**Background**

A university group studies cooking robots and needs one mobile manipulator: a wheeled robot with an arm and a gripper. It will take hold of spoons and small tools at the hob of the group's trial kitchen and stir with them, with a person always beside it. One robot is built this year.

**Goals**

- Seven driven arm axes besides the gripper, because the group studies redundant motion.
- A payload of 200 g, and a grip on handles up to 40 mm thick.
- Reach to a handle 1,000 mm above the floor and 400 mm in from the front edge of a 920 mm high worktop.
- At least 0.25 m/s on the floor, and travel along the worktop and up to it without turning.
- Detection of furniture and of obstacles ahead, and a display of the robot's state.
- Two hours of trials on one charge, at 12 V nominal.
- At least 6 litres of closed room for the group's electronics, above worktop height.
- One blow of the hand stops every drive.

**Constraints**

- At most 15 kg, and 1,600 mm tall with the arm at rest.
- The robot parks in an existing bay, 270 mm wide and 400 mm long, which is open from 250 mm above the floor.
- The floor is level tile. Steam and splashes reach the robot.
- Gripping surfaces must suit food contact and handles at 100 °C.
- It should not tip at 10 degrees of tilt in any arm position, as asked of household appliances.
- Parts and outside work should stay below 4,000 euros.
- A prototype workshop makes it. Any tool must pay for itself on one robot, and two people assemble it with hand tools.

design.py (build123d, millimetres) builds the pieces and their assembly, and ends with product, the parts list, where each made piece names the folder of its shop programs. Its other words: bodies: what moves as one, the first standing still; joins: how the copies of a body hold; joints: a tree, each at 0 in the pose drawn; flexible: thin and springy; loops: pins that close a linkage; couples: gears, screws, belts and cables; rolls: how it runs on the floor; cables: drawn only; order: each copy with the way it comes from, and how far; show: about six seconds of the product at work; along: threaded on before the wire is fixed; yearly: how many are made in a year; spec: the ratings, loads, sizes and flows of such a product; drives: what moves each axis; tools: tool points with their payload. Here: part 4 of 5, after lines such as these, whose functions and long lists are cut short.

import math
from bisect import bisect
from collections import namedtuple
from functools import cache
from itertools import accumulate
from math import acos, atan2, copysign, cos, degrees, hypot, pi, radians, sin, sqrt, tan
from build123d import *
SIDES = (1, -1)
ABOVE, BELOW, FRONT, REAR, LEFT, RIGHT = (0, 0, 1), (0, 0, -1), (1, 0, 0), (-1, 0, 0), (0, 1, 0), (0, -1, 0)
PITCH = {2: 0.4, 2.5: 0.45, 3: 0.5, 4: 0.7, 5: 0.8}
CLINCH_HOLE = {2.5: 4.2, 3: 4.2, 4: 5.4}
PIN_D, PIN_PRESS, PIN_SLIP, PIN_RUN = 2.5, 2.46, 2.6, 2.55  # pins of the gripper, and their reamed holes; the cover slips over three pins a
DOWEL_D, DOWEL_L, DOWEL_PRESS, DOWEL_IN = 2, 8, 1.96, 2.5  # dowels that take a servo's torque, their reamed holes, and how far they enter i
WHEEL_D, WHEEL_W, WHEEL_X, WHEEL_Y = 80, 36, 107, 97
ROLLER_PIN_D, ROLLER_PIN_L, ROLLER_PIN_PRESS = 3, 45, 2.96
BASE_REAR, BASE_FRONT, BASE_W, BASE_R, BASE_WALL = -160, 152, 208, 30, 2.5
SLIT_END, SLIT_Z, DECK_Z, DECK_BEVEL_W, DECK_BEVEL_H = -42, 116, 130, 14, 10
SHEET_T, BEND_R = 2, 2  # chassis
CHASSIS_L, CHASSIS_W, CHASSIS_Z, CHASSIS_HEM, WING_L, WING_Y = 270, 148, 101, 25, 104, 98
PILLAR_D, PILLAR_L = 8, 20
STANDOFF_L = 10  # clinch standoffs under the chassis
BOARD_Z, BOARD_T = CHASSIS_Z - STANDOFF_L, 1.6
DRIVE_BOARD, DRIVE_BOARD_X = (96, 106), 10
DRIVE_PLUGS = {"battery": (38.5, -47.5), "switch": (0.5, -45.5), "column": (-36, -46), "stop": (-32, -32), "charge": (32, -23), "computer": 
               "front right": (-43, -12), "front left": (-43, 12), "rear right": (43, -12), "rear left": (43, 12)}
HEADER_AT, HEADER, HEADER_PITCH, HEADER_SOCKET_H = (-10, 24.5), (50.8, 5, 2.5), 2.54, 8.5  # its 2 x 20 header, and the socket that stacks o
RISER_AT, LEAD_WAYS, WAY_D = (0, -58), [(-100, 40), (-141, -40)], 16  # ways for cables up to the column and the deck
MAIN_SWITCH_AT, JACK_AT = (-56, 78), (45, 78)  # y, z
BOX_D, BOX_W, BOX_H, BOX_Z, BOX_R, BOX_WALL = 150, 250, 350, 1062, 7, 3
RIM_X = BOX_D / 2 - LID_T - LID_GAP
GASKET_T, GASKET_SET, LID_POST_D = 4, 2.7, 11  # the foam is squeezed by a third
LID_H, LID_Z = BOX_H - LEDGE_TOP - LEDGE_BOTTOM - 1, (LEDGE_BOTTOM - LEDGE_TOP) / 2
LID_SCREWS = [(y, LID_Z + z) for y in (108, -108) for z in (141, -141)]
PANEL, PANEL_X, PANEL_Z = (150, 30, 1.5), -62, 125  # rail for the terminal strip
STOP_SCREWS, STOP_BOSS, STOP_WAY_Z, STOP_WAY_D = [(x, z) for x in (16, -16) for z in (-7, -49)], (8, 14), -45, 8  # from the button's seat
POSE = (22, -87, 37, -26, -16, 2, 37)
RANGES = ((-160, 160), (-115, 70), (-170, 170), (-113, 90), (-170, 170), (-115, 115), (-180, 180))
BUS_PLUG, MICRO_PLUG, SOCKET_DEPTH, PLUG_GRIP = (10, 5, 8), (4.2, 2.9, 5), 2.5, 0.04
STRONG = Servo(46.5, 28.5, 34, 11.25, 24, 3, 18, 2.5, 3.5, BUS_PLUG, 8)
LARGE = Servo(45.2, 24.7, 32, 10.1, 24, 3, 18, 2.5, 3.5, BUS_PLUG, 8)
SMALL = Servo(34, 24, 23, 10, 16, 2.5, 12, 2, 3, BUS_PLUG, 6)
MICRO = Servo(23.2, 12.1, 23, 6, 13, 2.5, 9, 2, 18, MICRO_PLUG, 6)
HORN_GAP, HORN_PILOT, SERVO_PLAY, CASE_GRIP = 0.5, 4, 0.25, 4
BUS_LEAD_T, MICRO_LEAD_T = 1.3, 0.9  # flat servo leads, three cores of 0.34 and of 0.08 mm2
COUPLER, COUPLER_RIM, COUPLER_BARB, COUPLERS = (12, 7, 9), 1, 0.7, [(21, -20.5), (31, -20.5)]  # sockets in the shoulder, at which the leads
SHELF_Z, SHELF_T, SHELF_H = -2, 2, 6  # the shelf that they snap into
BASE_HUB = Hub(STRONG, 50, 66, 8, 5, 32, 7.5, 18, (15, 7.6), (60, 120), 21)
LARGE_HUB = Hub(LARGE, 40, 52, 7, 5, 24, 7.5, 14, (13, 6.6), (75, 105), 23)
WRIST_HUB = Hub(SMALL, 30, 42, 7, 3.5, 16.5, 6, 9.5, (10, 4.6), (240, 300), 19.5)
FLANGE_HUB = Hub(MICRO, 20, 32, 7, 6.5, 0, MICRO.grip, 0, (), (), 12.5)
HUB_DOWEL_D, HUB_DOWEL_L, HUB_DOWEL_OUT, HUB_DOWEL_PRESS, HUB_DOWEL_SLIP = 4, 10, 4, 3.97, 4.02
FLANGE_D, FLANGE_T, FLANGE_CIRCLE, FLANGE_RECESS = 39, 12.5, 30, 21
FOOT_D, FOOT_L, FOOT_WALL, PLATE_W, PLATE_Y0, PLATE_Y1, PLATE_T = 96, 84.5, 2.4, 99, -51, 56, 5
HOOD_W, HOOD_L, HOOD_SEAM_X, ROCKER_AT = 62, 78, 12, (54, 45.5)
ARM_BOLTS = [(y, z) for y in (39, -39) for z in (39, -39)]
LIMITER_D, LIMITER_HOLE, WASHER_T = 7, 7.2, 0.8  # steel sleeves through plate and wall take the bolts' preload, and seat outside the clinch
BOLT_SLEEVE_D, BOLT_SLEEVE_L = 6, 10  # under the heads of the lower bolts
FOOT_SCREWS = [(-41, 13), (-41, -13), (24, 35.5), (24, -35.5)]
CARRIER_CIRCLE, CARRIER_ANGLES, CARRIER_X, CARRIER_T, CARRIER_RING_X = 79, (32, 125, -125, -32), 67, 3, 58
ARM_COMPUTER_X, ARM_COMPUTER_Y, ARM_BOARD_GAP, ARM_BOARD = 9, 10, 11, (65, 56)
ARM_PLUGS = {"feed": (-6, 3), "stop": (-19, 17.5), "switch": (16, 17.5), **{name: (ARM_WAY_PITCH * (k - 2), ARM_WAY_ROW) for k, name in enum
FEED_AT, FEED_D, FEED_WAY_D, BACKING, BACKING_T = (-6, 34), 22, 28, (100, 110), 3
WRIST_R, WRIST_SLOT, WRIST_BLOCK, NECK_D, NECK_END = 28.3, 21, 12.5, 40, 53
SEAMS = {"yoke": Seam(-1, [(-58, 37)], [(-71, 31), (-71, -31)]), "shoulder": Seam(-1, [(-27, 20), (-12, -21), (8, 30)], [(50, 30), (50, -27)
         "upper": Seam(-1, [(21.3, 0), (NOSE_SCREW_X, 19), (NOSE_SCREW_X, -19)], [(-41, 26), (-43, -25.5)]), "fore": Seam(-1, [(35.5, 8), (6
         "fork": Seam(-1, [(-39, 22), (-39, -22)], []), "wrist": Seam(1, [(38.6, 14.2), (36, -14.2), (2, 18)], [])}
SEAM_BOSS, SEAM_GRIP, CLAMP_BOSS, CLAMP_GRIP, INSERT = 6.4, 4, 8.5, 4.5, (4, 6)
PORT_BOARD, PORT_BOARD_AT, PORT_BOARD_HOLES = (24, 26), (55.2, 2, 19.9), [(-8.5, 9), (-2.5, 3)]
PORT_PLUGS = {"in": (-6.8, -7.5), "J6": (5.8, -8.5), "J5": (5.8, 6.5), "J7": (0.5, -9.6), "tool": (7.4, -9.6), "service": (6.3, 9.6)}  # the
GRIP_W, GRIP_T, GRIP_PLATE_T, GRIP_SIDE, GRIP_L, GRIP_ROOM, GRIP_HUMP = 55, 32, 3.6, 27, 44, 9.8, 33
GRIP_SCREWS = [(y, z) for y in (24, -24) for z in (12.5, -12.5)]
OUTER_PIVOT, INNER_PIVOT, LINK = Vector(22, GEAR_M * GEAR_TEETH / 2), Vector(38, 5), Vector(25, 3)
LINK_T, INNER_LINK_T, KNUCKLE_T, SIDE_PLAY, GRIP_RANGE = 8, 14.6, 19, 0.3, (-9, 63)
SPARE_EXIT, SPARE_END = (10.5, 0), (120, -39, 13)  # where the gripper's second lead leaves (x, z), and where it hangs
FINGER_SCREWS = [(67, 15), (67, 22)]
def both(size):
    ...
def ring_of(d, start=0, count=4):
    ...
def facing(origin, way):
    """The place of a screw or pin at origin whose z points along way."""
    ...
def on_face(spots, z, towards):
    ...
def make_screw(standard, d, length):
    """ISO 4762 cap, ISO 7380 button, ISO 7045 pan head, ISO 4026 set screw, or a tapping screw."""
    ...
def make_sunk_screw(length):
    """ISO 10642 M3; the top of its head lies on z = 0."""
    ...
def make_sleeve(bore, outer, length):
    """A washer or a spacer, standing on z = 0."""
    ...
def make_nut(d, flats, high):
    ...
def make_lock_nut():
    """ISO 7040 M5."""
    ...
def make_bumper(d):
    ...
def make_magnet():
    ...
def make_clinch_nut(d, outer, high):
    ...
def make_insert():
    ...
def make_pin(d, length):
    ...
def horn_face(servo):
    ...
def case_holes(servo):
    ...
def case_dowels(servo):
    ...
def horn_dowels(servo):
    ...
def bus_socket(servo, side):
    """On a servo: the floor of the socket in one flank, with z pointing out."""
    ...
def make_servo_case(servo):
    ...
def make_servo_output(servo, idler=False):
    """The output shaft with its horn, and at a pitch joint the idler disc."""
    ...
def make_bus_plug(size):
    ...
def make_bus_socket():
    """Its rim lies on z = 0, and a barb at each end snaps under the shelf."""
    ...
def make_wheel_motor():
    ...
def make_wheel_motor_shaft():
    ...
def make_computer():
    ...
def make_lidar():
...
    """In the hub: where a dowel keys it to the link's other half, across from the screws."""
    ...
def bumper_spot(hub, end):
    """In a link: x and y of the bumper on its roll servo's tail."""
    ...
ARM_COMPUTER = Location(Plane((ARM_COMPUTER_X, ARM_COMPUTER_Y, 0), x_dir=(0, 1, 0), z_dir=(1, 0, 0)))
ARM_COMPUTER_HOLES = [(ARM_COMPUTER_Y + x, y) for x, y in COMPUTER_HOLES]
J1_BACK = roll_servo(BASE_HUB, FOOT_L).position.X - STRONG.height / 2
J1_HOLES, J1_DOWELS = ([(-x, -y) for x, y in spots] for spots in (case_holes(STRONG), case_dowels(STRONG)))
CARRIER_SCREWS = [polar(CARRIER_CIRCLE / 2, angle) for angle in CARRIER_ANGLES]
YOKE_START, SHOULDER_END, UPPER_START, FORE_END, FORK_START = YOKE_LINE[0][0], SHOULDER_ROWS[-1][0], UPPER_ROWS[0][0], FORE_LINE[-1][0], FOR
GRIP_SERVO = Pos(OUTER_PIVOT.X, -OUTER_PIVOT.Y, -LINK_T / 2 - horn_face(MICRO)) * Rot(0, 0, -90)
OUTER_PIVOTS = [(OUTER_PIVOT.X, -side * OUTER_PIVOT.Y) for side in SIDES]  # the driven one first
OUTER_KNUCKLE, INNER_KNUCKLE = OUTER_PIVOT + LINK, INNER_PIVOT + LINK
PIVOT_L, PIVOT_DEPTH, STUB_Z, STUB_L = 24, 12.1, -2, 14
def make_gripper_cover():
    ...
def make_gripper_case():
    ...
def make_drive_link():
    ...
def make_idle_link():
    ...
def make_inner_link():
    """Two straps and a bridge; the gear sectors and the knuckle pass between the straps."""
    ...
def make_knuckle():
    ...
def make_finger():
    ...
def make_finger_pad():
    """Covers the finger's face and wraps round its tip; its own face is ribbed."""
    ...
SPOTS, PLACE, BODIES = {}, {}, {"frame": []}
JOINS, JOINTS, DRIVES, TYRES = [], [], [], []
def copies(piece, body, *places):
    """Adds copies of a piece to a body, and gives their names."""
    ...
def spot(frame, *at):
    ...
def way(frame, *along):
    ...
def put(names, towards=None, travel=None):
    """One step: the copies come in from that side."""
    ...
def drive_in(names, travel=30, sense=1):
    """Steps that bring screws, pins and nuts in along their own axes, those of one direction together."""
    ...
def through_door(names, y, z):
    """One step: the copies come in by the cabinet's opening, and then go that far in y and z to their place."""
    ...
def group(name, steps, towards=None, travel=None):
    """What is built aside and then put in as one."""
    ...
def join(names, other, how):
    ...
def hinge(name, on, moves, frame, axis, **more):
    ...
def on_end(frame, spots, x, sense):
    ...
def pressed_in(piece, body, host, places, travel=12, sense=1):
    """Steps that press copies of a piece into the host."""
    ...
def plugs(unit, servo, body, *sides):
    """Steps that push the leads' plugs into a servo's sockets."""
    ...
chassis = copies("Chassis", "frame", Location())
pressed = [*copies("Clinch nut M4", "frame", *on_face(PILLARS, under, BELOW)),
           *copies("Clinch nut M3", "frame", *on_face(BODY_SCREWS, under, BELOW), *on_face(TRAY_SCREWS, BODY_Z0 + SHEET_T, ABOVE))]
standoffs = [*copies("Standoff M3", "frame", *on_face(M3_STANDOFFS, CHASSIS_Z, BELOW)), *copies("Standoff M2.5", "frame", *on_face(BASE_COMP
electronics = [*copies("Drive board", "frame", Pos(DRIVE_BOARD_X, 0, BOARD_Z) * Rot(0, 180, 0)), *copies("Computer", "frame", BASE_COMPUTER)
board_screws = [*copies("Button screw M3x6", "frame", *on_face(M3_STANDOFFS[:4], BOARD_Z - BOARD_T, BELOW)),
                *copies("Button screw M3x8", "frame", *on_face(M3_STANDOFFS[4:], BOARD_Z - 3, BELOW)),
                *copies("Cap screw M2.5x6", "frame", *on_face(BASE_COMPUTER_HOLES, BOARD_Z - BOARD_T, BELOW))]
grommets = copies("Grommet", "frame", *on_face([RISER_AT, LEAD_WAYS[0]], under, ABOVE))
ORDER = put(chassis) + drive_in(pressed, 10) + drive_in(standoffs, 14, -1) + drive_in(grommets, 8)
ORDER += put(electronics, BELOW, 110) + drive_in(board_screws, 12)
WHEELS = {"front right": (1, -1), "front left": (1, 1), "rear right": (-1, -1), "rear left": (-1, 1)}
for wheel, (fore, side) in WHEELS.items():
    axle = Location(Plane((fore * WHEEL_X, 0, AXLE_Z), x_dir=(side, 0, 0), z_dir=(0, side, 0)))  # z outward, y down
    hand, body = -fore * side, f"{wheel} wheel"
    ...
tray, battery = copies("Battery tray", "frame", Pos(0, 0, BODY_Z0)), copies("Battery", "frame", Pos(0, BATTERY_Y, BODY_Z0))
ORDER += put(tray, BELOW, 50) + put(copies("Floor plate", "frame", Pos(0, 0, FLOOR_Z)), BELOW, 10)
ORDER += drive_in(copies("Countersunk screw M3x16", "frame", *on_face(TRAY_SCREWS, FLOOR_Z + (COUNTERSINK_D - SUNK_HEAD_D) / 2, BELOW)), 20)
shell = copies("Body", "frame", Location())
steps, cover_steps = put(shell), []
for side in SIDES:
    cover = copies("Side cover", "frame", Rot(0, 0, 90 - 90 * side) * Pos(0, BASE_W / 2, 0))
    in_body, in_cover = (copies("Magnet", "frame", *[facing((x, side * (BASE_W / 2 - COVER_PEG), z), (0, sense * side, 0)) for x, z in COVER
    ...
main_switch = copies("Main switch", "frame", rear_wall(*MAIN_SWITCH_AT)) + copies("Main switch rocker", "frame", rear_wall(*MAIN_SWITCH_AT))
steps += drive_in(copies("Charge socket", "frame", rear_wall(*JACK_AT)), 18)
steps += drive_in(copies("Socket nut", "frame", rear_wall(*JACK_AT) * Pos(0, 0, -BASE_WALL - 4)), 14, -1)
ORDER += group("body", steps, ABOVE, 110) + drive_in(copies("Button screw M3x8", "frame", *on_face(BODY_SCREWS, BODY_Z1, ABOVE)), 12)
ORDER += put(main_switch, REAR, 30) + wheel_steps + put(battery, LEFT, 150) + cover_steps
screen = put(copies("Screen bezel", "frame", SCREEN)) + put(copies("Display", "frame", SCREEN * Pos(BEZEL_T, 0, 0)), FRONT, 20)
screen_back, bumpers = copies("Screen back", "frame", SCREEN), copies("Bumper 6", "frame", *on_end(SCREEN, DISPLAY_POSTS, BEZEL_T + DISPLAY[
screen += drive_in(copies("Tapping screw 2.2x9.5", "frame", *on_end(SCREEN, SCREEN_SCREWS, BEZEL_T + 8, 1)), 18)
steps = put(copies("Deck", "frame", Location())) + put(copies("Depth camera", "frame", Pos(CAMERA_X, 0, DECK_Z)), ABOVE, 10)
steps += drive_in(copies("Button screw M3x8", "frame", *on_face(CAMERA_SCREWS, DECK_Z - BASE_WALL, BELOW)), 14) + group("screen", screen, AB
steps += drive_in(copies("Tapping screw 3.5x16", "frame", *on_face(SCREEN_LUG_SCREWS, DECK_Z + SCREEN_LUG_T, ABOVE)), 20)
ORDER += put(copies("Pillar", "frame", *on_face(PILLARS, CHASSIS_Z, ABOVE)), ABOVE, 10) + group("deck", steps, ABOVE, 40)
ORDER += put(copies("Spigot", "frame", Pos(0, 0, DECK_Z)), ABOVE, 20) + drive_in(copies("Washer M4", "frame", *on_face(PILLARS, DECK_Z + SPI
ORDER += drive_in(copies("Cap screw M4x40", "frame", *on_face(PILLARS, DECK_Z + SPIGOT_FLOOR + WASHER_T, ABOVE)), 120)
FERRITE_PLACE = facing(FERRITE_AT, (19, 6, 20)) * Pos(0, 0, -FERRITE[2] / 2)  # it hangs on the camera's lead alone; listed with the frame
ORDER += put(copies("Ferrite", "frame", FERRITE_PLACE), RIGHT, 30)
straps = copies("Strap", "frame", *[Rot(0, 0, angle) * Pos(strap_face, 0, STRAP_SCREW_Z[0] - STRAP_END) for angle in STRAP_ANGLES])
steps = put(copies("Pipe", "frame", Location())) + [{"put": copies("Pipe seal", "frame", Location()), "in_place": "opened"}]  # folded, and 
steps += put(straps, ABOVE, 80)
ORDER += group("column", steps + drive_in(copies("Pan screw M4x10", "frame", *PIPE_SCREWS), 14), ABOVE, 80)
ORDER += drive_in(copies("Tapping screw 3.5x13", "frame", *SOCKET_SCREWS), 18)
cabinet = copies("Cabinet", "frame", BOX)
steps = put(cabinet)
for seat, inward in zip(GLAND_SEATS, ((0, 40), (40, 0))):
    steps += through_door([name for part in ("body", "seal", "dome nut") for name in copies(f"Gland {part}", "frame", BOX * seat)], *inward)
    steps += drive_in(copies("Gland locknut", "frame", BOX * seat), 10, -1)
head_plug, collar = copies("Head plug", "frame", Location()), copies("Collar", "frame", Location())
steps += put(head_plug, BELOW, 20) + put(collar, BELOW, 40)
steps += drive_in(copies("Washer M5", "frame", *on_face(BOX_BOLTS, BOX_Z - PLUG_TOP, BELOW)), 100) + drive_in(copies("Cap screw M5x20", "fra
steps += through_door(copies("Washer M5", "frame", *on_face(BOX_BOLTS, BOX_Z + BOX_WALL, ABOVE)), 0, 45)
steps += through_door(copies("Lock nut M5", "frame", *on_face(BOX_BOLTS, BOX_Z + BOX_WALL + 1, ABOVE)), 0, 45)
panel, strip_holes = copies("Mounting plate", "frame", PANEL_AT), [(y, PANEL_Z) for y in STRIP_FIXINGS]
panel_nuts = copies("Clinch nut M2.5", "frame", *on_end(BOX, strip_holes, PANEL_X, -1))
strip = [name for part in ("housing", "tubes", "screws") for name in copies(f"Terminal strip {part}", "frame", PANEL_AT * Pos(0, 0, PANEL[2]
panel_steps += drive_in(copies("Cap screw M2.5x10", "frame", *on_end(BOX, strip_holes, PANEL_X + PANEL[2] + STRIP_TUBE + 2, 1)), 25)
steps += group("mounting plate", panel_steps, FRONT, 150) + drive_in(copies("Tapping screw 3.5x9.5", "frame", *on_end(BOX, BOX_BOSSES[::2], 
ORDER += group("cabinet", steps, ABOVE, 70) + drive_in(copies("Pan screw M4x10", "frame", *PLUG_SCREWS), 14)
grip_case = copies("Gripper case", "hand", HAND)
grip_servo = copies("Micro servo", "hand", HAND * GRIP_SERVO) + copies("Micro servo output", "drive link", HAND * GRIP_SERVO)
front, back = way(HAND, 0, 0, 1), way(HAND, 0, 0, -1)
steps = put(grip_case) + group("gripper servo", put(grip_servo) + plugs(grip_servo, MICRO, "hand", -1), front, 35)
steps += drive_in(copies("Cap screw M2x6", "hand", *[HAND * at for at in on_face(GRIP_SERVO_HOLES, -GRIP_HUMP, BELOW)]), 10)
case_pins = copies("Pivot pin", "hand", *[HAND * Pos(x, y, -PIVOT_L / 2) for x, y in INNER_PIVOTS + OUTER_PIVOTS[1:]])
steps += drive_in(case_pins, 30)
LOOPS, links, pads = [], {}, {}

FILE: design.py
for side, name, piece in ((-1, "drive", "Drive link"), (1, "idle", "Idle link")):
    pivot, flipped = HAND * Pos(OUTER_PIVOT.X, side * OUTER_PIVOT.Y, 0), HAND * Rot(90 - 90 * side, 0, 0)
    links[name] = copies(piece, f"{name} link", pivot)
    inner = copies("Inner link", f"{name} inner link", flipped * Pos(INNER_PIVOT) * Rot(0, 0, degrees(atan2(LINK.Y, LINK.X))))
    knuckle, finger, pads[name] = (copies(part, f"{name} finger", flipped) for part in ("Knuckle", "Finger", "Finger pad"))
    pins = copies("Knuckle pin", f"{name} finger", *[HAND * Pos(at.X, side * at.Y, -9) for at in (OUTER_KNUCKLE, INNER_KNUCKLE)])
    screws = copies("Finger screw", f"{name} finger", *[HAND * Pos(x, side * y, KNUCKLE_T / 2) for x, y in FINGER_SCREWS])
    join(pins, knuckle, "press")
    join(pads[name], finger, "overmould")
    toward_hand = way(HAND, -1, 0, 0)
    tip = put(finger) + put(pads[name], front, 20)  # the pad is pressed on in its mould, not slid on
    linkage = put(knuckle) + group(f"{name} tip", tip, way(HAND, 1, 0, 0), 12) + drive_in(screws, 16)
    linkage += put(inner, toward_hand, 45) + put(links[name], way(flipped, 0, 1, 0), 45) + drive_in(pins, 22)
    steps += group(f"{name} finger", linkage, front, 30)
    hinge("gripper" if side < 0 else "idle link", "hand", f"{name} link", pivot, (0, 0, side), **({"range": list(GRIP_RANGE)} if side < 0 else {}))
    hinge(f"{name} knuckle", f"{name} link", f"{name} finger", flipped * Pos(OUTER_KNUCKLE), ABOVE)
    hinge(f"{name} inner link", "hand", f"{name} inner link", flipped * Pos(INNER_PIVOT), ABOVE)
    LOOPS.append({"between": [f"{name} inner link", f"{name} finger"], "at": spot(flipped, *INNER_KNUCKLE), "axis": front})
DRIVE_PIVOT = HAND * Pos(*OUTER_PIVOTS[0])
stub = copies("Stub pin", "drive link", DRIVE_PIVOT * Pos(0, 0, STUB_Z))
join(stub, links["drive"], "press")
steps += drive_in(copies("Cap screw M2x8", "drive link", *[DRIVE_PIVOT * Pos(x, y, LINK_T / 2 - 2.1) for x, y in ring_of(MICRO.circle)]), 12) + drive_in(stub, 16)
gripper_steps = steps + put(copies("Gripper cover", "hand", HAND), front, 20)
DRIVES.append({"joint": "gripper", "by": grip_servo, "rated": 0.15, "peak": 0.44, "speed": 60})
SPARE_PLUG = HAND * facing(SPARE_END, (15, 11, 4))  # it dangles on its lead; listed with the hand
gripper_steps += put(copies("Lead plug", "hand", SPARE_PLUG), way(SPARE_PLUG, 0, 0, 1), 10)

# Arm: joints from the wall outward
LINKS = {"frame": FOOT, "yoke": YOKE, "shoulder": SHOULDER, "upper arm": UPPER, "forearm": FORE, "wrist fork": FORK, "wrist": WRIST, "hand": TOOL}
SERVO_NAME = {STRONG: "Strong servo", LARGE: "Large servo", SMALL: "Small servo", MICRO: "Micro servo"}
SERVO_TORQUE = {STRONG: (2.8, 5), LARGE: (1.6, 4.9), SMALL: (0.65, 2), MICRO: (0.15, 0.44)}  # rated and peak, N m; the strong servo's peak at its 3 A limit
HORN_SCREW = {STRONG: "Cap screw M2.5x6", LARGE: "Cap screw M2.5x6", SMALL: "Cap screw M2x5"}
HUB_PIECES = {BASE_HUB: ("Base hub", "Base bearing", "Base spacer", "Cap screw M2.5x10"), LARGE_HUB: ("Large hub", "Bearing 6808", "Large spacer", "Cap screw M2.5x10"),
              WRIST_HUB: ("Wrist hub", "Bearing 6806", "Wrist spacer", "Cap screw M2x8"), FLANGE_HUB: ("Flange", "Bearing 6804", None, "Cap screw M2x20")}


def arm_joint(number, servo, case_at, output_at, axis):
    """Joint J<number> with its servo, whose case lies in the link before it or, at J2 and J6, in the head after it."""
    on, moves = list(LINKS)[number - 1:number + 1]
    case_body, output_body = (on, moves) if number % 2 or number == 4 else (moves, on)
    output = SERVO_NAME[servo] + (" roll output" if number in (1, 3, 5) else " output")
    unit = copies(SERVO_NAME[servo], case_body, LINKS[case_body] * case_at) + copies(output, output_body, LINKS[output_body] * output_at)
    hinge(f"J{number}", on, moves, LINKS[moves], axis, range=[end - POSE[number - 1] for end in RANGES[number - 1]])
    DRIVES.append({"joint": f"J{number}", "by": unit, "rated": SERVO_TORQUE[servo][0], "peak": SERVO_TORQUE[servo][1], "speed": 120})
    return unit


def roll_joint(number, hub, end, start, *sockets):
    """Servo, hub and bearing of a roll joint between the end of one link and the start of the next, and their steps."""
    servo, (on, body), (name, bearing, spacer, screw) = hub.servo, list(LINKS)[number - 1:number + 1], HUB_PIECES[hub]
    unit = arm_joint(number, servo, roll_servo(hub, end), hub_place(hub, start) * Pos(0, 0, -horn_face(servo)), FRONT)
    at, outward = LINKS[body] * hub_place(hub, start), way(LINKS[body], 1, 0, 0)
    piece = copies(name, body, at)
    rings = copies(bearing + " outer ring", on, at * Pos(0, 0, hub.start)) + copies(bearing + " inner ring", body, at * Pos(0, 0, hub.start))
    join(rings[1:], piece, "press")
    inward = [-v for v in outward]
    steps = put(piece) + put(rings, inward if hub is FLANGE_HUB else outward, 30) + put(unit, inward, 8) + plugs(unit, servo, on, *sockets)
    if number > 1:
        bumper = copies(f"Bumper {servo.bumper}", on, LINKS[on] * Pos(*bumper_spot(hub, end), -servo.width / 2))
        join(bumper, unit, "glue")
        steps += drive_in(bumper, 8, -1)
    if spacer:
        steps += drive_in(copies(spacer, body, at * Pos(0, 0, hub.start + hub.width)), 22)
        steps += pressed_in("Dowel 4x10", body, piece, [at * hub_dowel(hub) * Pos(0, 0, HUB_DOWEL_OUT - HUB_DOWEL_L)])
    return steps + drive_in(copies(screw, body, *[at * Pos(x, y, hub.floor) for x, y in ring_of(servo.circle)]), 40)


def pitch_servo(unit, body, servo, socket):
    """Steps that plug a pitch servo in, lay it on its dowels in the link's idler half, and screw its tail down."""
    frame, bottom = LINKS[body], -servo.height / 2
    steps = pressed_in("Dowel 2x8", body, [f"{body.capitalize()} idler half-1"], [frame * Pos(x, y, bottom + DOWEL_IN - DOWEL_L) for x, y in case_dowels(servo)], 30)
    steps += group(f"{body} servo", put(unit) + plugs(unit, servo, body, socket), way(frame, 0, 0, 1), 50)
    return steps + drive_in(copies("Cap screw M2x8", body, *[frame * at for at in on_face(case_holes(servo), bottom - CASE_GRIP, BELOW)]), 25)


def close_link(body, seam, inside, hub=None, start=0, servo=None, horn_half_steps=()):
    """Steps that lay what is inside into one half of a link and shut it with the other; the first step brings that first half."""
    frame, title, (heads, spots, clamps) = LINKS[body], body.capitalize(), SEAMS[seam]
    halves = {side: copies(f"{title} {name} half", body, frame) for side, name in ((1, "horn"), (-1, "idler"))}
    aside = list(horn_half_steps)
    if clamps:
        aside += pressed_in("Insert M3", body, halves[1], [frame * at for at in on_face(clamps, 0, BELOW)])
    if servo:
        aside += pressed_in("Dowel 2x8", body, halves[1], [frame * Pos(x, y, horn_face(servo) - DOWEL_IN) for x, y in horn_dowels(servo)], sense=-1)
    steps = put(halves[-1], way(frame, 0, 0, -1), 60) + inside
    steps += group(f"{body} horn half", put(halves[1]) + aside, way(frame, 0, 0, 1), 60) if aside else put(halves[1], way(frame, 0, 0, 1), 60)
    steps += drive_in(copies("Tapping screw 2.2x9.5", body, *[frame * at for at in on_face(spots, heads * SEAM_GRIP, (0, 0, heads))]), 45)
    steps += drive_in(copies("Cap screw M3x10", body, *[frame * at for at in on_face(clamps, -CLAMP_GRIP, BELOW)]), 45)
    if hub:
        steps += drive_in(copies("Cap screw M3x8", body, *[frame * at for at in hub_screws(hub, start)]), 35)
    if servo:
        for side in SIDES:
            steps += drive_in(copies(HORN_SCREW[servo], body, *[frame * at for at in on_face(ring_of(servo.circle), side * (horn_face(servo) + servo.grip), (0, 0, side))]), 28)
    return steps


j1 = roll_joint(1, BASE_HUB, FOOT_L, YOKE_START, 1)
j2 = arm_joint(2, STRONG, Location(), Location(), ABOVE)
j3 = roll_joint(3, LARGE_HUB, SHOULDER_END, UPPER_START, 1)
j4 = arm_joint(4, LARGE, Location(), Location(), ABOVE)
j5 = roll_joint(5, WRIST_HUB, FORE_END, FORK_START, 1)
j6 = arm_joint(6, SMALL, Location(), Location(), ABOVE)
j7 = roll_joint(7, FLANGE_HUB, NECK_END, -FLANGE_T, 1)

# The foot, built aside round the J1 servo. It stays open until the yoke is shut; the leads are long enough to be plugged with its plate 60 mm off
outward, inward = way(FOOT, 1, 0, 0), way(FOOT, -1, 0, 0)
foot, carrier = copies("Foot", "frame", FOOT), copies("Servo carrier", "frame", FOOT)
join(["Base bearing outer ring-1"], foot, "press")
steps = j1 + group("servo carrier", put(carrier) + pressed_in("Dowel 2x8", "frame", carrier, on_end(FOOT, J1_DOWELS, J1_BACK - CARRIER_T, 1), sense=-1), inward, 50)
steps += drive_in(copies("Cap screw M2x6", "frame", *on_end(FOOT, J1_HOLES, J1_BACK - CARRIER_T, -1)), 10)
steps += put(foot, outward, 110) + drive_in(copies("Tapping screw 2.9x13", "frame", *on_end(FOOT, CARRIER_SCREWS, CARRIER_X, -1)), 80)
ARM_SWITCH = FOOT * Location(Plane((*ROCKER_AT, HOOD_W / 2), x_dir=(0, 1, 0), z_dir=ABOVE))
arm_switch = copies("Arm switch", "frame", ARM_SWITCH) + copies("Arm switch rocker", "frame", ARM_SWITCH)
join(arm_switch[:1], foot, "snap")
ARM_BOARD_X = ARM_COMPUTER_X + BOARD_T + ARM_BOARD_GAP
arm_board = copies("Arm board", "frame", FOOT * ARM_COMPUTER * Pos(-ARM_BOARD_SHIFT, 0, BOARD_T + ARM_BOARD_GAP))
header_socket = copies("Header socket", "frame", FOOT * ARM_COMPUTER * Pos(*HEADER_AT, BOARD_T + HEADER[2]))
join(header_socket, arm_board, "solder")
plate = put(copies("Foot plate", "frame", FOOT)) + put(copies("Computer", "frame", FOOT * ARM_COMPUTER), outward, 10)
plate += put(copies("Board spacer", "frame", *on_end(FOOT, ARM_COMPUTER_HOLES, ARM_COMPUTER_X + BOARD_T, 1)), outward, 20)
plate += group("arm board", put(arm_board) + put(header_socket, inward, 10), outward, 20)
plate += drive_in(copies("Tapping screw 2.2x19", "frame", *on_end(FOOT, ARM_COMPUTER_HOLES, ARM_BOARD_X + BOARD_T, 1)), 24)
foot_steps = steps + put(arm_switch, way(FOOT, 0, 0, 1), 22)

# The arm grows from the tool inward, each link closing over the one before it; upper arm and foot are built aside
arm = j7 + put(copies("Gripper plate", "hand", HAND), way(HAND, 1, 0, 0), 10) + drive_in(copies("Button screw M3x10", "hand", *on_end(HAND, ring_of(FLANGE_CIRCLE, 45), GRIP_PLATE_T, 1)), 14)
arm += group("gripper", gripper_steps, way(HAND, 1, 0, 0), 10) + drive_in(copies("Tapping screw 2.2x9.5", "hand", *on_end(HAND, GRIP_SCREWS, 2, -1)), 14)
laid_in = lambda name, steps, frame: group(name, steps, way(frame, 0, 0, 1), 70)
arm += close_link("wrist", "wrist", pitch_servo(j6, "wrist", SMALL, 1))
arm += close_link("wrist fork", "fork", laid_in("J5", j5, FORK), WRIST_HUB, FORK_START, SMALL)
PORTS = FORE * Pos(*PORT_BOARD_AT)
port_steps = put(copies("Port board", "forearm", PORTS), way(FORE, 0, 0, -1), 25)
port_steps += drive_in(copies("Tapping screw 2.2x6.5", "forearm", *[PORTS * at for at in on_face(PORT_BOARD_HOLES, 0, BELOW)]), 25)
upper_arm = close_link("upper arm", "upper", pitch_servo(j4, "upper arm", LARGE, -1) + laid_in("J3", j3, UPPER), LARGE_HUB, UPPER_START)
arm += close_link("forearm", "fore", laid_in("upper arm", upper_arm, FORE), servo=LARGE, horn_half_steps=port_steps)
couplers = copies("Bus socket", "shoulder", *[SHOULDER * Pos(x, y, SHELF_Z) * Rot(0, 0, 90) for x, y in COUPLERS])
join(couplers, ["Shoulder idler half-1"], "snap")
steps = drive_in(couplers, 45)
for coupler in couplers:
    steps += pressed_in("Bus plug", "shoulder", [coupler], [PLACE[coupler] * Pos(0, 0, COUPLER_RIM - SOCKET_DEPTH)])
arm += close_link("shoulder", "shoulder", steps + pitch_servo(j2, "shoulder", STRONG, 1))
arm += close_link("yoke", "yoke", laid_in("foot", foot_steps, YOKE), BASE_HUB, YOKE_START, STRONG)
arm += group("foot plate", plate, inward, 60) + drive_in(copies("Tapping screw 2.9x13", "frame", *on_end(FOOT, FOOT_SCREWS, 2.6, -1)), 18)

# The arm on its wall, the stop button, and the lid
inside = -BOX_WALL - BACKING_T
backing, backing_nuts = copies("Backing plate", "frame", FOOT * Location(Plane.YZ.offset(inside))), copies("Clinch nut M4", "frame", *on_end(FOOT, ARM_BOLTS[2:], inside, -1))
join(backing_nuts, backing, "press")
ORDER += [{"group": "backing plate", "steps": put(backing) + drive_in(backing_nuts, 6)}] + through_door(["@backing plate"], 40, 0) + group("arm", arm, RIGHT, 30)
for spots, travel in ((ARM_BOLTS[:2], 220), (ARM_BOLTS[2:], 80)):
    ORDER += drive_in(copies("Compression limiter", "frame", *on_end(FOOT, spots, -BOX_WALL, 1)), travel) + drive_in(copies("Washer M4", "frame", *on_end(FOOT, spots, PLATE_T, 1)), travel)
ORDER += through_door(copies("Cap screw M4x25", "frame", *on_end(FOOT, ARM_BOLTS[:2], inside, -1)), 40, 0)
ORDER += drive_in(copies("Nut M4", "frame", *on_end(FOOT, ARM_BOLTS[:2], PLATE_T + WASHER_T, 1)), 18)
ORDER += drive_in(copies("Bolt sleeve", "frame", *on_end(FOOT, ARM_BOLTS[2:], PLATE_T + WASHER_T, 1)), 12)
ORDER += drive_in(copies("Cap screw M4x25", "frame", *on_end(FOOT, ARM_BOLTS[2:], PLATE_T + WASHER_T + BOLT_SLEEVE_L, 1)), 30)
STOP = BOX * STOP_SEAT
steps = put(copies("Stop box", "frame", STOP)) + put(copies("Stop button", "frame", STOP) + copies("Stop button head", "frame", STOP), ABOVE, 20)
steps += [{"put": copies(f"Stop button {part}", "frame", STOP), "path": [[0, 0, -drop], [0, -50, 0]]} for part, drop in (("nut", 12), ("contacts", 4))]
ORDER += group("stop button", steps, LEFT, 20)
stop_screws = copies("Tapping screw 3.5x13", "frame", *[STOP * facing((x, STOP_WALL_Y - BOX_WALL, z), RIGHT) for x, z in STOP_SCREWS])
ORDER += [{"put": stop_screws, "path": [[0, -25, 0], [0, -35, -35], [BOX_D, 0, 0]]}]
lid, gasket = copies("Lid", "frame", BOX), copies("Lid gasket", "frame", BOX * Pos(0, 0, LID_Z) * Location(Plane.YZ.offset(RIM_X + GASKET_SET - GASKET_T)))
join(gasket, lid, "glue")
ORDER += group("lid", put(lid) + put(gasket, REAR, 10), FRONT, 30) + drive_in(copies("Tapping screw 3.5x13", "frame", *on_end(BOX, LID_SCREWS, RIM_X + 4, 1)), 35)


# ---------------------------------------------------------------- leads

def headings(points):
    """The direction of a smooth line at each of its points."""
    chords = [b - a for a, b in zip(points, points[1:])]
    ways = [(a.normalized() * b.length + b.normalized() * a.length).normalized() for a, b in zip(chords, chords[1:])]
    ends = [(2 * chord.normalized() - along).normalized() for chord, along in ((chords[0], ways[0]), (chords[-1], ways[-1]))]
    return [ends[0], *ways, ends[1]]


def laid_out(stretches):
    """Bodies, points and directions along stretches, each of which is (body, frame, points in that frame)."""
    bodies, points = zip(*[(body, Vector(spot(frame, *at))) for body, frame, spots in stretches for at in spots])
    return zip(bodies, points, headings(points))


def lead(d, *stretches, finish="black rubber"):
    return {"d": d, "finish": finish, "through": [[body, list(at), [round(v, 4) for v in along]] for body, at, along in laid_out(stretches)]}


def stacked(thicknesses, across, *stretches):
    """The stretches of flat leads that lie on each other along one way; across is the direction of the stack where it starts, in that frame."""
    across, ways = Vector(way(stretches[0][1], *across)), [[] for _ in thicknesses]
    shifts = [top - thick / 2 - sum(thicknesses) / 2 for thick, top in zip(thicknesses, accumulate(thicknesses))]
    for body, at, along in laid_out(stretches):
        across = (across - along * across.dot(along)).normalized()
        for own, shift in zip(ways, shifts):
            own.append((body, Location(), [tuple(at + across * shift)]))
    return ways


def fixed(*spots, frame=Location()):
    return "frame", frame, spots


def inside_of(body, *spots):
    return body, LINKS[body], spots


def drive_plug(name, pin=0, out=0):
    """A socket on the drive board's face, or a point that far out from it."""
    u, v = DRIVE_PLUGS[name]
    return DRIVE_BOARD_X - u + pin, v, BOARD_Z - BOARD_T - out


def arm_plug(name, pin=0, out=0):
    y, z = ARM_PLUGS[name]
    return ARM_BOARD_X + BOARD_T + out, y + pin, z


def port_plug(name, out=0):
    """The mouth of a socket under or on the port board."""
    (x, y, z), (u, v) = PORT_BOARD_AT, PORT_PLUGS[name]
    return x + u, y + v - out, z + {"in": -2.3, "J5": -1, "J6": -1}.get(name, BOARD_T + 1.5)


def coupler_end(number, side, out=0):
    """In the shoulder: the back of a coupler's plug (side 1) or of its socket (side -1)."""
    return *COUPLERS[number], SHELF_Z + side * out + (COUPLER_RIM - SOCKET_DEPTH + BUS_PLUG[2] if side > 0 else -COUPLER[2])


def servo_plug(servo, side, place=Location(), out=0):
    """The back of the plug in a servo that stands at that place in its link."""
    return spot(place * bus_socket(servo, side), 0, 0, servo.plug[2] + out)

def base_leads():
    """The pack's lead is a flat twin of 2 x 2.5 mm2, and the main switch has two cores of 4 mm2."""
    (y, z), end = MAIN_SWITCH_AT, BASE_REAR + MAIN_SWITCH_DEPTH + MAIN_SWITCH_TAB_L - 1
    first, second = (y + tab for tab, _ in MAIN_SWITCH_TABS)
    leads = [lead(3.5, fixed((-5, -39, 38), (-5, -43, 38), (-12, -54.5, 40.5), (-21, -56.5, 46.5), (-27, -53, 54.5), drive_plug("battery", out=24), drive_plug("battery"))),
             lead(3.6, fixed((end, first, z), (-115, first, z), (-75, -61.5, 76), (-40.5, -66.5, 65.5), (-11.5, -72.5, 52.5), (5.5, -65, 51), (12, -53.5, 57.5), drive_plug("switch", 3, 20), drive_plug("switch", 3))),
             lead(3.6, fixed((end, second, z), (-115, second, z), (-80, -54.5, 77.5), (-43.5, -59, 66), (-21, -53.5, 57), (-5.5, -48, 56.5), (2, -46, 61.5), drive_plug("switch", -3, 20), drive_plug("switch", -3))),
             lead(3, fixed((-147, *JACK_AT), (-120, 44, 76), (-80, 35.5, 70), (-48, 4.5, 64), (-30.5, -14, 64.5), (-24, -21, 72), (-22, -23, 81), drive_plug("charge"))),
             lead(3, fixed(drive_plug("computer"), (-24, 40, 75), (-42, 34, 68), (-57, 27, 72), (-62, 24.5, 79.4))),
             lead(3, fixed((76, 19.5, 85), (70, 42, 82), (45, 56, 78), (-20, 56, 76), (-58, 39.5, 68), (-70, 30, 73.5), (-76, 24.5, 79.4)))]
    for wheel, (fore, side) in WHEELS.items():
        x, y, _ = plug = drive_plug(wheel)
        leads.append(lead(3, fixed((fore * WHEEL_X, side * 11, 61), (fore * 98, side * 11, 68.5), (fore * 78, side * 11, 70), (x + fore * 9, y, 74), plug)))
    return leads


def deck_leads():
    # The USB and HDMI plugs are right-angled ones; only the leads are drawn
    camera = [(118, -5, 148), (103, -14, 141), (92, -44, 136), (77, -74, 139), (52, -100, 151), *[spot(FERRITE_PLACE, 0, 0, z) for z in (30, 24, 12, 0, -6)], (1, -119, 99), (-10, -117, 78), (-24, -116, 76), (-23, -115, 92),
              (6, -112, 103), (36, -110, 108), (48, -109, 120), (38, -101, 126), (4, -105, 112), (-26, -108, 108), (-48, -100, 126), (-66, -76, 135), (-94, -50, 134),
              (-120, -40, 136), (-135, -42, 124), (-142, -44, 102), (-150, -37, 88), (-148, -26.5, 80.5), (-142, -21, 79), (-135, -19, 80)]
    touch = [(-169, -28, 171), (-152, -30, 170), (-122, -38, 162), (-114, -70, 151), (-125, -104, 155), (-137, -112, 126), (-152, -112, 122), (-162, -110, 148), (-146, -105, 171),
             (-104, -99, 162), (-56, -108, 126), (-24, -121, 71), (-22, -121, 38), (-44, -122, 36), (-54, -120, 76), (-72, -106, 124), (-98, -72, 139), (-122, -50, 138),
             (-139, -46, 123), (-145, -40, 102), (-155, -24, 88), (-150, -5, 82), (-135, -1, 80)]
    video = [(-169, -33, 172), (-153, -34, 172), (-128, -44, 166), (-108, -66, 148), (-92, -74, 150), (-84, -64, 170), (-70, -69, 181), (-66, -82, 166), (-90, -86, 143),
             (-112, -110, 140), (-104, -122, 100), (-88, -122, 98), (-90, -112, 128), (-106, -78, 144), (-114, -30, 141), (-108, 12, 141), (-100, 33, 128), (-100, 40, 103),
             (-96, 36, 78), (-88, 10, 63), (-84, -18, 57), (-78, -45, 63), (-77, -47.5, 73), (-76, -41, 84), (-76, -34, 86.5), (-75.5, -27, 86.5)]
    return [lead(3.5, fixed(*points)) for points in (camera, touch, video)]


def column_leads():
    """Up the column two cores of 2 mm2 for the arm and two of 0.5 mm2 for the stop loop; four cores to the stop button's two contacts; and the arm's feed."""
    x, y = RISER_AT
    strip, (low, high) = PANEL_X + PANEL[2] + 3.4, (PANEL_Z + v for v in both(STRIP_W - 1))
    tab = -STOP_BLOCK_W / 2, -6.7, 1 - STOP_DEEP - STOP_TERM_L
    feed_y, feed_z = ARM_PLUGS["feed"]
    riser = fixed(drive_plug("column", out=32), (43.5, -47, 50), (36, -48.5, 40), (22, -52, 34), (6, -56, 38.5), (-4, -58.5, 53), (-5, -59, 67), (x, y, CHASSIS_Z - 15), (x, y, DECK_Z + 15),
                  (0, -40, 400), *[(0, 0, BOX_Z + z) for z in (-160, -22, -2, 23, 38)])
    sheathed = riser, fixed((-20, 0, -80), (-48, 0, 0), (-55, 0, 80), frame=BOX)
    return [lead(7, fixed(drive_plug("column")), *sheathed, fixed((strip, 0, low), frame=BOX)),
            # the stop loop's pair has a plug and poles of its own, and runs between them inside that sheath
            lead(1.6, fixed(drive_plug("stop"), drive_plug("stop", out=14), (45, -39, 66)), *sheathed, fixed((strip, STRIP_PITCH, low), frame=BOX)),
            lead(4, fixed((strip, 16, low), (-57, 16, 108), (-50, 23.5, 91), (-27.5, 46.5, 85), (0.5, 77.5, 98), (15, 104, 107.5), frame=BOX),
                 fixed((0, STOP_WALL_Y - BOX_WALL, STOP_WAY_Z), (-1, -22, -42), (-2, -16, -39.5), tab, frame=STOP)),
            lead(6, fixed((strip, -12, high), (-57, -12, 138), (-52, -18.5, 153.5), (-42, -35, 159), (-35, -53, 147), (-36, -59, 110), (-37, -56, 71), (-39, -70, 29), frame=BOX),
                 fixed((-30, *FEED_AT), (-8, *FEED_AT), (8, *FEED_AT), frame=FOOT)),
            # behind the gland the feed's sheath ends: its two cores of 1.5 mm2 side by side, and the thin pair of the stop button's second contact
            lead(2.8, fixed((8, *FEED_AT), (15, -7, 36), (22.9, -7.3, 31.8), (24.8, -7, 28.3), (25.8, feed_y, 21), (25.8, feed_y, feed_z + 8), frame=FOOT)),
            lead(1.4, fixed((8, -7.5, 35), (16, -10, 35), (26, -15, 33), (34, -18, 28), (34, -19, 21), (29, -19, 17.5), arm_plug("stop"), frame=FOOT))]


def inner_leads():
    """Five flat leads from the arm board. At a pitch joint they wind loosely round the idler's boss; at a roll joint they double back round the servo, and unroll as the hub turns."""
    foot = lambda *spots: fixed(*spots, frame=FOOT)
    start = lambda name, *spots: foot(arm_plug(name), arm_plug(name, out=14), *spots)
    j1, j3 = roll_servo(BASE_HUB, FOOT_L), roll_servo(LARGE_HUB, SHOULDER_END)
    to_fore, to_j4, to_j3, to_j2 = stacked(
        [BUS_LEAD_T] * 4, (0.8, 1, 0.8),
        foot((53, -25.5, -14), (49, -32, -6), (38, -33, 8.5), (36.5, -22.5, 25.5), (49.5, -12, 29.5), (60.5, -12, 20), (64.5, -17, 7.5), (69.5, -20, -2)),
        inside_of("yoke", (-86.5, -21.5, 1), (-77, -21, -0.5), (-68.5, -21, -1.5), (-59.5, -20.5, -6.5), (-54.5, -16, -15.5), (-52.5, -8, -24.5), (-45.5, 5, -32.5), (-33, 13.5, -32.5), (-21, 15.5, -31), (-8, 15.5, -28)),
        inside_of("shoulder", (-14.5, 3.5, -23), (-8.5, 13, -21), (-2.5, 15.5, -22.5), (8.5, 13, -23), (14, 5, -22), (15, 2.5, -21.5)))
    on_j4, on_fore = stacked(
        [BUS_LEAD_T] * 2, (-0.2, 1.2, -0.2),
        inside_of("shoulder", (42.5, -19.5, 5.5), (40, -19.5, -4), (37.5, -16, -14.5), (42.5, -9, -19), (48.5, -8, -16.5), (53.5, -10, -13)),
        inside_of("upper arm", (-58, -16, -1.5), (-50, -16.5, 1), (-40, -17.5, 0.5)))
    return [lead(BUS_LEAD_T, *stretches) for stretches in (
        [start("J1", (43, 15, -26.5), (44, 2.5, -33.5), (35, -4.5, -39), (27, 4, -41.5), (32, 14, -39), (42, 17, -35), (48, 17, -28.5), servo_plug(STRONG, 1, j1, 2), servo_plug(STRONG, 1, j1))],
        [start("J2", (45, 6, -23.5), (52, -6, -23.5), (54, -17, -19.5)), *to_j2[:-5],
         inside_of("shoulder", (-9, 14.5, -21.5), (-9.5, 22, -12), (-6.5, 23.5, -0.5), (-6.5, 23.5, 12.5), (-13, 26.5, 16), (-18.5, 28.5, 9.5), (-18, 25, 3), (-17.5, 23, 1.5), servo_plug(STRONG, 1))],
        [start("J3", (44, -4, -23.5), (50.5, -15, -21)), *to_j3,
         inside_of("shoulder", (18, -8.5, -18.5), (30, -7.5, -16.5), (33, 0, -19), (32, 7.5, -20.5), (30.5, 12.5, -20), servo_plug(LARGE, 1, j3))],
        [start("J4", (43.5, -13, -22.5), (50.5, -19, -19.5)), *to_j4, inside_of("shoulder", (19, -7, -20.5), (20.5, -15, -18), (21, -18.5, -14.5), coupler_end(0, -1))],
        [start("forearm", (42.5, -19.5, -22), (49.5, -21.5, -18.5)), *to_fore, inside_of("shoulder", (21, -8, -20), (25.5, -16, -20), (28.5, -19.5, -16.5), coupler_end(1, -1))],
        [inside_of("shoulder", coupler_end(0, 1), (21.5, -20.5, 11), (26, -19.5, 18), (35, -19, 19.5), (42, -19.5, 13.5)), *on_j4,
         inside_of("upper arm", (-30.5, -20.5, 0), (-22.5, -21, 0), (-20, -20, 0), servo_plug(LARGE, -1))],
        [inside_of("shoulder", coupler_end(1, 1), (29.5, -21, 10.5), (34.5, -20, 16), (41, -18.5, 13)), *on_fore,
         inside_of("upper arm", (-33, -18.5, -3), (-26, -19, -9), (-19.5, -15, -16.5), (-16, -6.5, -19), (-13.5, 3, -19.5), (-8.5, 11, -20.5), (0, 14, -20)),
         inside_of("forearm", (4.5, 13.5, -20), (11, 8, -21), (17, -1, -25.5), (30, -4.5, -25.5), (41, -7, -25), (50.5, -13.5, -21.5), (55, -22, -12), (55, -25.5, 0), (52, -24, 11),
                   port_plug("in", 13), port_plug("in"))])]


def outer_leads():
    """Four flat leads from the port board, and the gripper's second lead, which is spliced into its first."""
    fore = lambda *spots: inside_of("forearm", *spots)
    start = lambda name, *spots: fore(port_plug(name), port_plug(name, 5), *spots)
    hand = lambda *spots: ("hand", HAND, spots)
    j5, j7, splice = roll_servo(WRIST_HUB, FORE_END), roll_servo(FLANGE_HUB, NECK_END), (4.3, -4.5, -6.7)
    to_j6, to_j7, to_tool = stacked(
        [BUS_LEAD_T, MICRO_LEAD_T, MICRO_LEAD_T], (0.2, -1.1, 0),
        fore((54.5, -19.5, 9.5), (49.5, -17, 2), (46.5, -14, -3.5), (46, -11.5, -17), (55.5, -11.5, -18.5), (61.5, -12.5, -11.5), (65, -13, -3)),
        inside_of("wrist fork", (-61, -12.5, -3.5), (-50.5, -12.5, 2), (-39, -12.5, -1.5), (-36.5, -11, -6), (-35, -9, -11.5), (-31, -5, -21), (-20, -1, -22.5), (-13, -1.5, -22.5), (-7, -7.5, -17.5)),
        inside_of("wrist", (-3.5, -10.5, -15.5), (6, -10, -14)))
    return [lead(BUS_LEAD_T, start("J5", (60.5, -2.5, 15), (59, -10, 12.5), (57, -13.5, 8.5), (54.5, -14.5, -1.5), (53, -12, -11.5), (52, -6.5, -20), (51.5, 3.5, -23), (51.5, 8.5, -20.5), servo_plug(SMALL, 1, j5))),
            lead(BUS_LEAD_T, start("J6", (59, -16.5, 16.5)), *to_j6,
                 inside_of("wrist", (10, -1.5, -13.5), (7.5, 6.5, -14.5), (2, 11.5, -15), (-1.5, 14.5, -14.5), (-5, 18, -13.5), (-8.5, 21, -10), (-10.5, 21.5, -6), servo_plug(SMALL, 1))),
            lead(MICRO_LEAD_T, start("J7", (56, -17, 20.5)), *to_j7,
                 inside_of("wrist", (10, -3, -15), (12, 3.5, -13.5), (19, 7, -11.5), servo_plug(MICRO, 1, j7))),
            lead(MICRO_LEAD_T, start("tool", (61, -18, 20)), *to_tool,
                 inside_of("wrist", (11.5, -9, -12), (15.5, -9, -7), (16.5, -10, 3), (17.5, -7, 12), (25.5, -3, 16), (30.5, -7.5, 10), (27, -11, 1.5), (30.5, -8.5, -9), (36, -7.5, -7.5), (41, -8, -2.5), (42.5, -8, -1)),
                 hand((-18, -6, -5), (-9, -6, -6), (-2, -6, -4.8), splice, (7, -3.5, -10.5), (8.6, -4.5, -14.7), (10, -6.1, -16.9), servo_plug(MICRO, -1, GRIP_SERVO))),
            lead(2.2, hand(splice, (6.8, -10.5, -7), (9, -17, -4.5), (10, -23.5, -0.7), (10.5, -27, 0), (12, -33, 2), (16, -40, 4), (26, -47, 7), (44, -58, 8), (65, -66, 9), (86, -62, 10),
                           (105, -52, 12), SPARE_END))]


def rocker_leads():
    ways = [[(*ROCKER_AT, 15.5), (54, 46, 12), (50, 44, 7), (43, 43, 8), (39, 41, 16), (41, 35, 24), (47, 24, 31), (47, 12, 36), (39, 6, 33), (36, 11, 24), (32, 15, 18.5), (28, 15, 17.5),
             arm_plug("switch", -1)],
            [(54, 50.5, 15.5), (54, 50, 12), (50, 49, 6), (41, 46, 6), (36, 43, 15), (38, 36, 24), (45, 26, 31), (46, 14, 38), (38, 8, 36), (36, 12, 26), (33, 17, 19), (28, 17, 17.5),
             arm_plug("switch", 1)]]
    return [lead(1.2, fixed(*points, frame=FOOT)) for points in ways]


# ---------------------------------------------------------------- pieces

WHITE, LIGHT_GREY, FOOT_GREY, BASE_GREY, ORANGE = "#f1efec plastic", "#c9cac6 plastic", "#d0cfcb plastic", "#3a3c40 plastic", "#c4521a plastic"
WHEEL_MOTOR = "gear motor 37 mm, 12 V, 100 rpm, 0.35 N m, encoder"
STRONG_SERVO = "brushless bus servo 46.5 x 28.5 x 34, 12 V, 2.8 N m rated, 8.4 at stall, current limit set to 3 A, steel gears, 12 bit magnetic encoder"
LARGE_SERVO = "bus servo 45 x 25 x 35, 12 V, 1.6 N m rated, 4.9 and 4.2 A at stall, metal gears, 12 bit magnetic encoder"
SMALL_SERVO = "coreless bus servo 34 x 24 x 26, 12 V, 0.65 N m rated, 2 and 1.5 A at stall, steel gears, 12 bit magnetic encoder"
MICRO_SERVO = "bus servo 23 x 12 x 26, 12 V, 0.44 N m and 0.6 A at stall, metal gears, 12 bit magnetic encoder"
BASE_BEARING = "thin section bearing 50 x 66 x 8, four-point, 5 kN"
MAIN_ROCKER = "rectangular rocker switch 31 x 25, cut-out 28.5 x 22, 1-pole, 30 A at 12 V DC"
ARM_ROCKER = "rectangular rocker switch 15 x 10.5, cut-out 13.5 x 8.5, 1-pole, 3 A"
STOP_BUTTON = "emergency stop button 16 mm, 30 mm head, twist release, 2 NC"
TERMINAL_STRIP = "terminal strip, 5 poles, 2.5 mm2, 450 V, 24 A"
CABLE_GLAND = "cable gland M12 x 1.5, cable 3.5 to 7 mm, nylon, IP68"
STRIP_CLAMPS = [(STRIP_PITCH * (k - 2), y) for k in range(STRIP_POLES) for y in both(2 * STRIP_SY)]


def made(name, material, finish):
    return {"folder": name.lower().replace(" ", "_"), "material": material, "finish": finish}


def unit(name, material, finish, grams, threads=None):
    return {"bought": name, "material": material, "finish": finish, "grams": grams, **({"threads": threads} if threads else {})}


def thread(male, d, pitch, at, start, end):
    return {"male": male, "d": d, "pitch": pitch, "from": [*at, start], "to": [*at, end]}


def tapped(d, spots, start, end):
    return [thread(False, d, PITCH[d], at, start, end) for at in spots]


def case_threads(servo):
    return tapped(2, case_holes(servo), -servo.height / 2, 5 - servo.height / 2)


def horn_threads(servo, idler=False):
    return [hole for side in (SIDES if idler else (1,))
            for hole in tapped(servo.screw, ring_of(servo.circle), side * horn_face(servo), side * (horn_face(servo) - servo.horn_t))]


if __name__ == "__main__":
    assembly = Compound(children=[
        *[place * make_chassis() for place in SPOTS["Chassis"]],  # Chassis
        *[place * make_clinch_nut(4, 7.9, 2) for place in SPOTS["Clinch nut M4"]],  # Clinch nut M4
        *[place * make_clinch_nut(3, 6.3, 1.5) for place in SPOTS["Clinch nut M3"]],  # Clinch nut M3
        *[place * make_sleeve(3, CLINCH_HOLE[3], STANDOFF_L) for place in SPOTS["Standoff M3"]],  # Standoff M3
        *[place * make_sleeve(2.5, CLINCH_HOLE[2.5], STANDOFF_L) for place in SPOTS["Standoff M2.5"]],  # Standoff M2.5
        *[place * make_drive_board() for place in SPOTS["Drive board"]],  # Drive board
        *[place * make_computer() for place in SPOTS["Computer"]],  # Computer
        *[place * make_lidar() for place in SPOTS["Lidar"]],  # Lidar
        *[place * make_screw("ISO7380", 3, 6) for place in SPOTS["Button screw M3x6"]],  # Button screw M3x6
        *[place * make_screw("ISO7380", 3, 8) for place in SPOTS["Button screw M3x8"]],  # Button screw M3x8
        *[place * make_screw("ISO4762", 2.5, 6) for place in SPOTS["Cap screw M2.5x6"]],  # Cap screw M2.5x6
        *[place * make_grommet(WAY_D, SHEET_T) for place in SPOTS["Grommet"]],  # Grommet
        *[place * make_wheel_motor() for place in SPOTS["Wheel motor"]],  # Wheel motor
        *[place * make_wheel_motor_shaft() for place in SPOTS["Wheel motor shaft"]],  # Wheel motor shaft
        *[place * make_wheel_coupling() for place in SPOTS["Wheel coupling"]],  # Wheel coupling
        *[place * make_screw("ISO4026", 3, 3) for place in SPOTS["Set screw M3x3"]],  # Set screw M3x3
        *[place * make_wheel_hub_right() for place in SPOTS["Wheel hub right"]],  # Wheel hub right
        *[place * make_roller() for place in SPOTS["Roller"]],  # Roller
        *[place * make_roller_core() for place in SPOTS["Roller core"]],  # Roller core
        *[place * make_pin(ROLLER_PIN_D, ROLLER_PIN_L) for place in SPOTS["Roller pin"]],  # Roller pin
        *[place * make_screw("ISO7380", 4, 10) for place in SPOTS["Button screw M4x10"]],  # Button screw M4x10
        *[place * make_wheel_hub_left() for place in SPOTS["Wheel hub left"]],  # Wheel hub left
        *[place * make_battery_tray() for place in SPOTS["Battery tray"]],  # Battery tray
        *[place * make_floor_plate() for place in SPOTS["Floor plate"]],  # Floor plate
        *[place * make_sunk_screw(16) for place in SPOTS["Countersunk screw M3x16"]],  # Countersunk screw M3x16
        *[place * make_battery() for place in SPOTS["Battery"]],  # Battery
        *[place * make_body() for place in SPOTS["Body"]],  # Body
        *[place * make_side_cover() for place in SPOTS["Side cover"]],  # Side cover
        *[place * make_magnet() for place in SPOTS["Magnet"]],  # Magnet
        *[place * make_main_switch_housing() for place in SPOTS["Main switch"]],  # Main switch
        *[place * make_main_switch_rocker() for place in SPOTS["Main switch rocker"]],  # Main switch rocker
        *[place * make_jack() for place in SPOTS["Charge socket"]],  # Charge socket
        *[place * make_nut(8, 13, 4) for place in SPOTS["Socket nut"]],  # Socket nut
        *[place * make_screen_bezel() for place in SPOTS["Screen bezel"]],  # Screen bezel
        *[place * make_display() for place in SPOTS["Display"]],  # Display
        *[place * make_screen_back() for place in SPOTS["Screen back"]],  # Screen back
        *[place * make_bumper(6) for place in SPOTS["Bumper 6"]],  # Bumper 6
        *[place * make_screw("TAPPING", 2.2, 9.5) for place in SPOTS["Tapping screw 2.2x9.5"]],  # Tapping screw 2.2x9.5
        *[place * make_deck() for place in SPOTS["Deck"]],  # Deck
        *[place * make_camera() for place in SPOTS["Depth camera"]],  # Depth camera
        *[place * make_screw("TAPPING", 3.5, 16) for place in SPOTS["Tapping screw 3.5x16"]],  # Tapping screw 3.5x16
        *[place * make_sleeve(4.3, PILLAR_D, PILLAR_L) for place in SPOTS["Pillar"]],  # Pillar
        *[place * make_spigot() for place in SPOTS["Spigot"]],  # Spigot
        *[place * make_sleeve(4.3, 9, WASHER_T) for place in SPOTS["Washer M4"]],  # Washer M4
        *[place * make_screw("ISO4762", 4, 40) for place in SPOTS["Cap screw M4x40"]],  # Cap screw M4x40
        *[place * make_ferrite() for place in SPOTS["Ferrite"]],  # Ferrite
        *[place * make_pipe() for place in SPOTS["Pipe"]],  # Pipe
        *[place * make_strap() for place in SPOTS["Strap"]],  # Strap
        *[place * make_pipe_seal() for place in SPOTS["Pipe seal"]],  # Pipe seal
        *[place * make_screw("ISO7045", 4, 10) for place in SPOTS["Pan screw M4x10"]],  # Pan screw M4x10
        *[place * make_screw("TAPPING", 3.5, 13) for place in SPOTS["Tapping screw 3.5x13"]],  # Tapping screw 3.5x13
        *[place * make_collar() for place in SPOTS["Collar"]],  # Collar
        *[place * make_cabinet() for place in SPOTS["Cabinet"]],  # Cabinet
        *[place * make_gland_body() for place in SPOTS["Gland body"]],  # Gland body
        *[place * make_gland_seal() for place in SPOTS["Gland seal"]],  # Gland seal
        *[place * make_gland_dome_nut() for place in SPOTS["Gland dome nut"]],  # Gland dome nut
        *[place * make_gland_locknut() for place in SPOTS["Gland locknut"]],  # Gland locknut

        *[place * make_head_plug() for place in SPOTS["Head plug"]],  # Head plug
        *[place * make_sleeve(5.3, 10, 1) for place in SPOTS["Washer M5"]],  # Washer M5
        *[place * make_screw("ISO4762", 5, 20) for place in SPOTS["Cap screw M5x20"]],  # Cap screw M5x20
        *[place * make_lock_nut() for place in SPOTS["Lock nut M5"]],  # Lock nut M5
        *[place * make_mounting_plate() for place in SPOTS["Mounting plate"]],  # Mounting plate
        *[place * make_clinch_nut(2.5, 6.3, 1.5) for place in SPOTS["Clinch nut M2.5"]],  # Clinch nut M2.5
        *[place * make_strip_housing() for place in SPOTS["Terminal strip housing"]],  # Terminal strip housing
        *[place * make_strip_tubes() for place in SPOTS["Terminal strip tubes"]],  # Terminal strip tubes
        *[place * make_strip_screws() for place in SPOTS["Terminal strip screws"]],  # Terminal strip screws
        *[place * make_screw("ISO4762", 2.5, 10) for place in SPOTS["Cap screw M2.5x10"]],  # Cap screw M2.5x10
        *[place * make_screw("TAPPING", 3.5, 9.5) for place in SPOTS["Tapping screw 3.5x9.5"]],  # Tapping screw 3.5x9.5
        *[place * make_gripper_case() for place in SPOTS["Gripper case"]],  # Gripper case
        *[place * make_servo_case(MICRO) for place in SPOTS["Micro servo"]],  # Micro servo
        *[place * make_servo_output(MICRO) for place in SPOTS["Micro servo output"]],  # Micro servo output
        *[place * make_screw("ISO4762", 2, 6) for place in SPOTS["Cap screw M2x6"]],  # Cap screw M2x6
        *[place * make_pin(PIN_D, PIVOT_L) for place in SPOTS["Pivot pin"]],  # Pivot pin
        *[place * make_drive_link() for place in SPOTS["Drive link"]],  # Drive link
        *[place * make_inner_link() for place in SPOTS["Inner link"]],  # Inner link
        *[place * make_knuckle() for place in SPOTS["Knuckle"]],  # Knuckle
        *[place * make_finger() for place in SPOTS["Finger"]],  # Finger
        *[place * make_finger_pad() for place in SPOTS["Finger pad"]],  # Finger pad
        *[place * make_pin(PIN_D, 18) for place in SPOTS["Knuckle pin"]],  # Knuckle pin
        *[place * make_screw("TAPPING", 2.2, 13) for place in SPOTS["Finger screw"]],  # Finger screw
        *[place * make_idle_link() for place in SPOTS["Idle link"]],  # Idle link
        *[place * make_pin(PIN_D, STUB_L) for place in SPOTS["Stub pin"]],  # Stub pin
        *[place * make_screw("ISO4762", 2, 8) for place in SPOTS["Cap screw M2x8"]],  # Cap screw M2x8
        *[place * make_gripper_cover() for place in SPOTS["Gripper cover"]],  # Gripper cover
        *[place * make_lead_plug() for place in SPOTS["Lead plug"]],  # Lead plug
        *[place * make_servo_case(LARGE) for place in SPOTS["Large servo"]],  # Large servo
        *[place * make_servo_output(LARGE, True) for place in SPOTS["Large servo output"]],  # Large servo output
        *[place * make_servo_output(LARGE) for place in SPOTS["Large servo roll output"]],  # Large servo roll output
        *[place * make_servo_case(STRONG) for place in SPOTS["Strong servo"]],  # Strong servo
        *[place * make_servo_output(STRONG, True) for place in SPOTS["Strong servo output"]],  # Strong servo output
        *[place * make_servo_output(STRONG) for place in SPOTS["Strong servo roll output"]],  # Strong servo roll output
        *[place * make_bus_plug(BUS_PLUG) for place in SPOTS["Bus plug"]],  # Bus plug
        *[place * make_bus_socket() for place in SPOTS["Bus socket"]],  # Bus socket
        *[place * make_bus_plug(MICRO_PLUG) for place in SPOTS["Micro plug"]],  # Micro plug
        *[place * make_pin(DOWEL_D, DOWEL_L) for place in SPOTS["Dowel 2x8"]],  # Dowel 2x8
        *[place * make_pin(HUB_DOWEL_D, HUB_DOWEL_L) for place in SPOTS["Dowel 4x10"]],  # Dowel 4x10
        *[place * make_insert() for place in SPOTS["Insert M3"]],  # Insert M3
        *[place * make_screw("ISO4762", 3, 10) for place in SPOTS["Cap screw M3x10"]],  # Cap screw M3x10
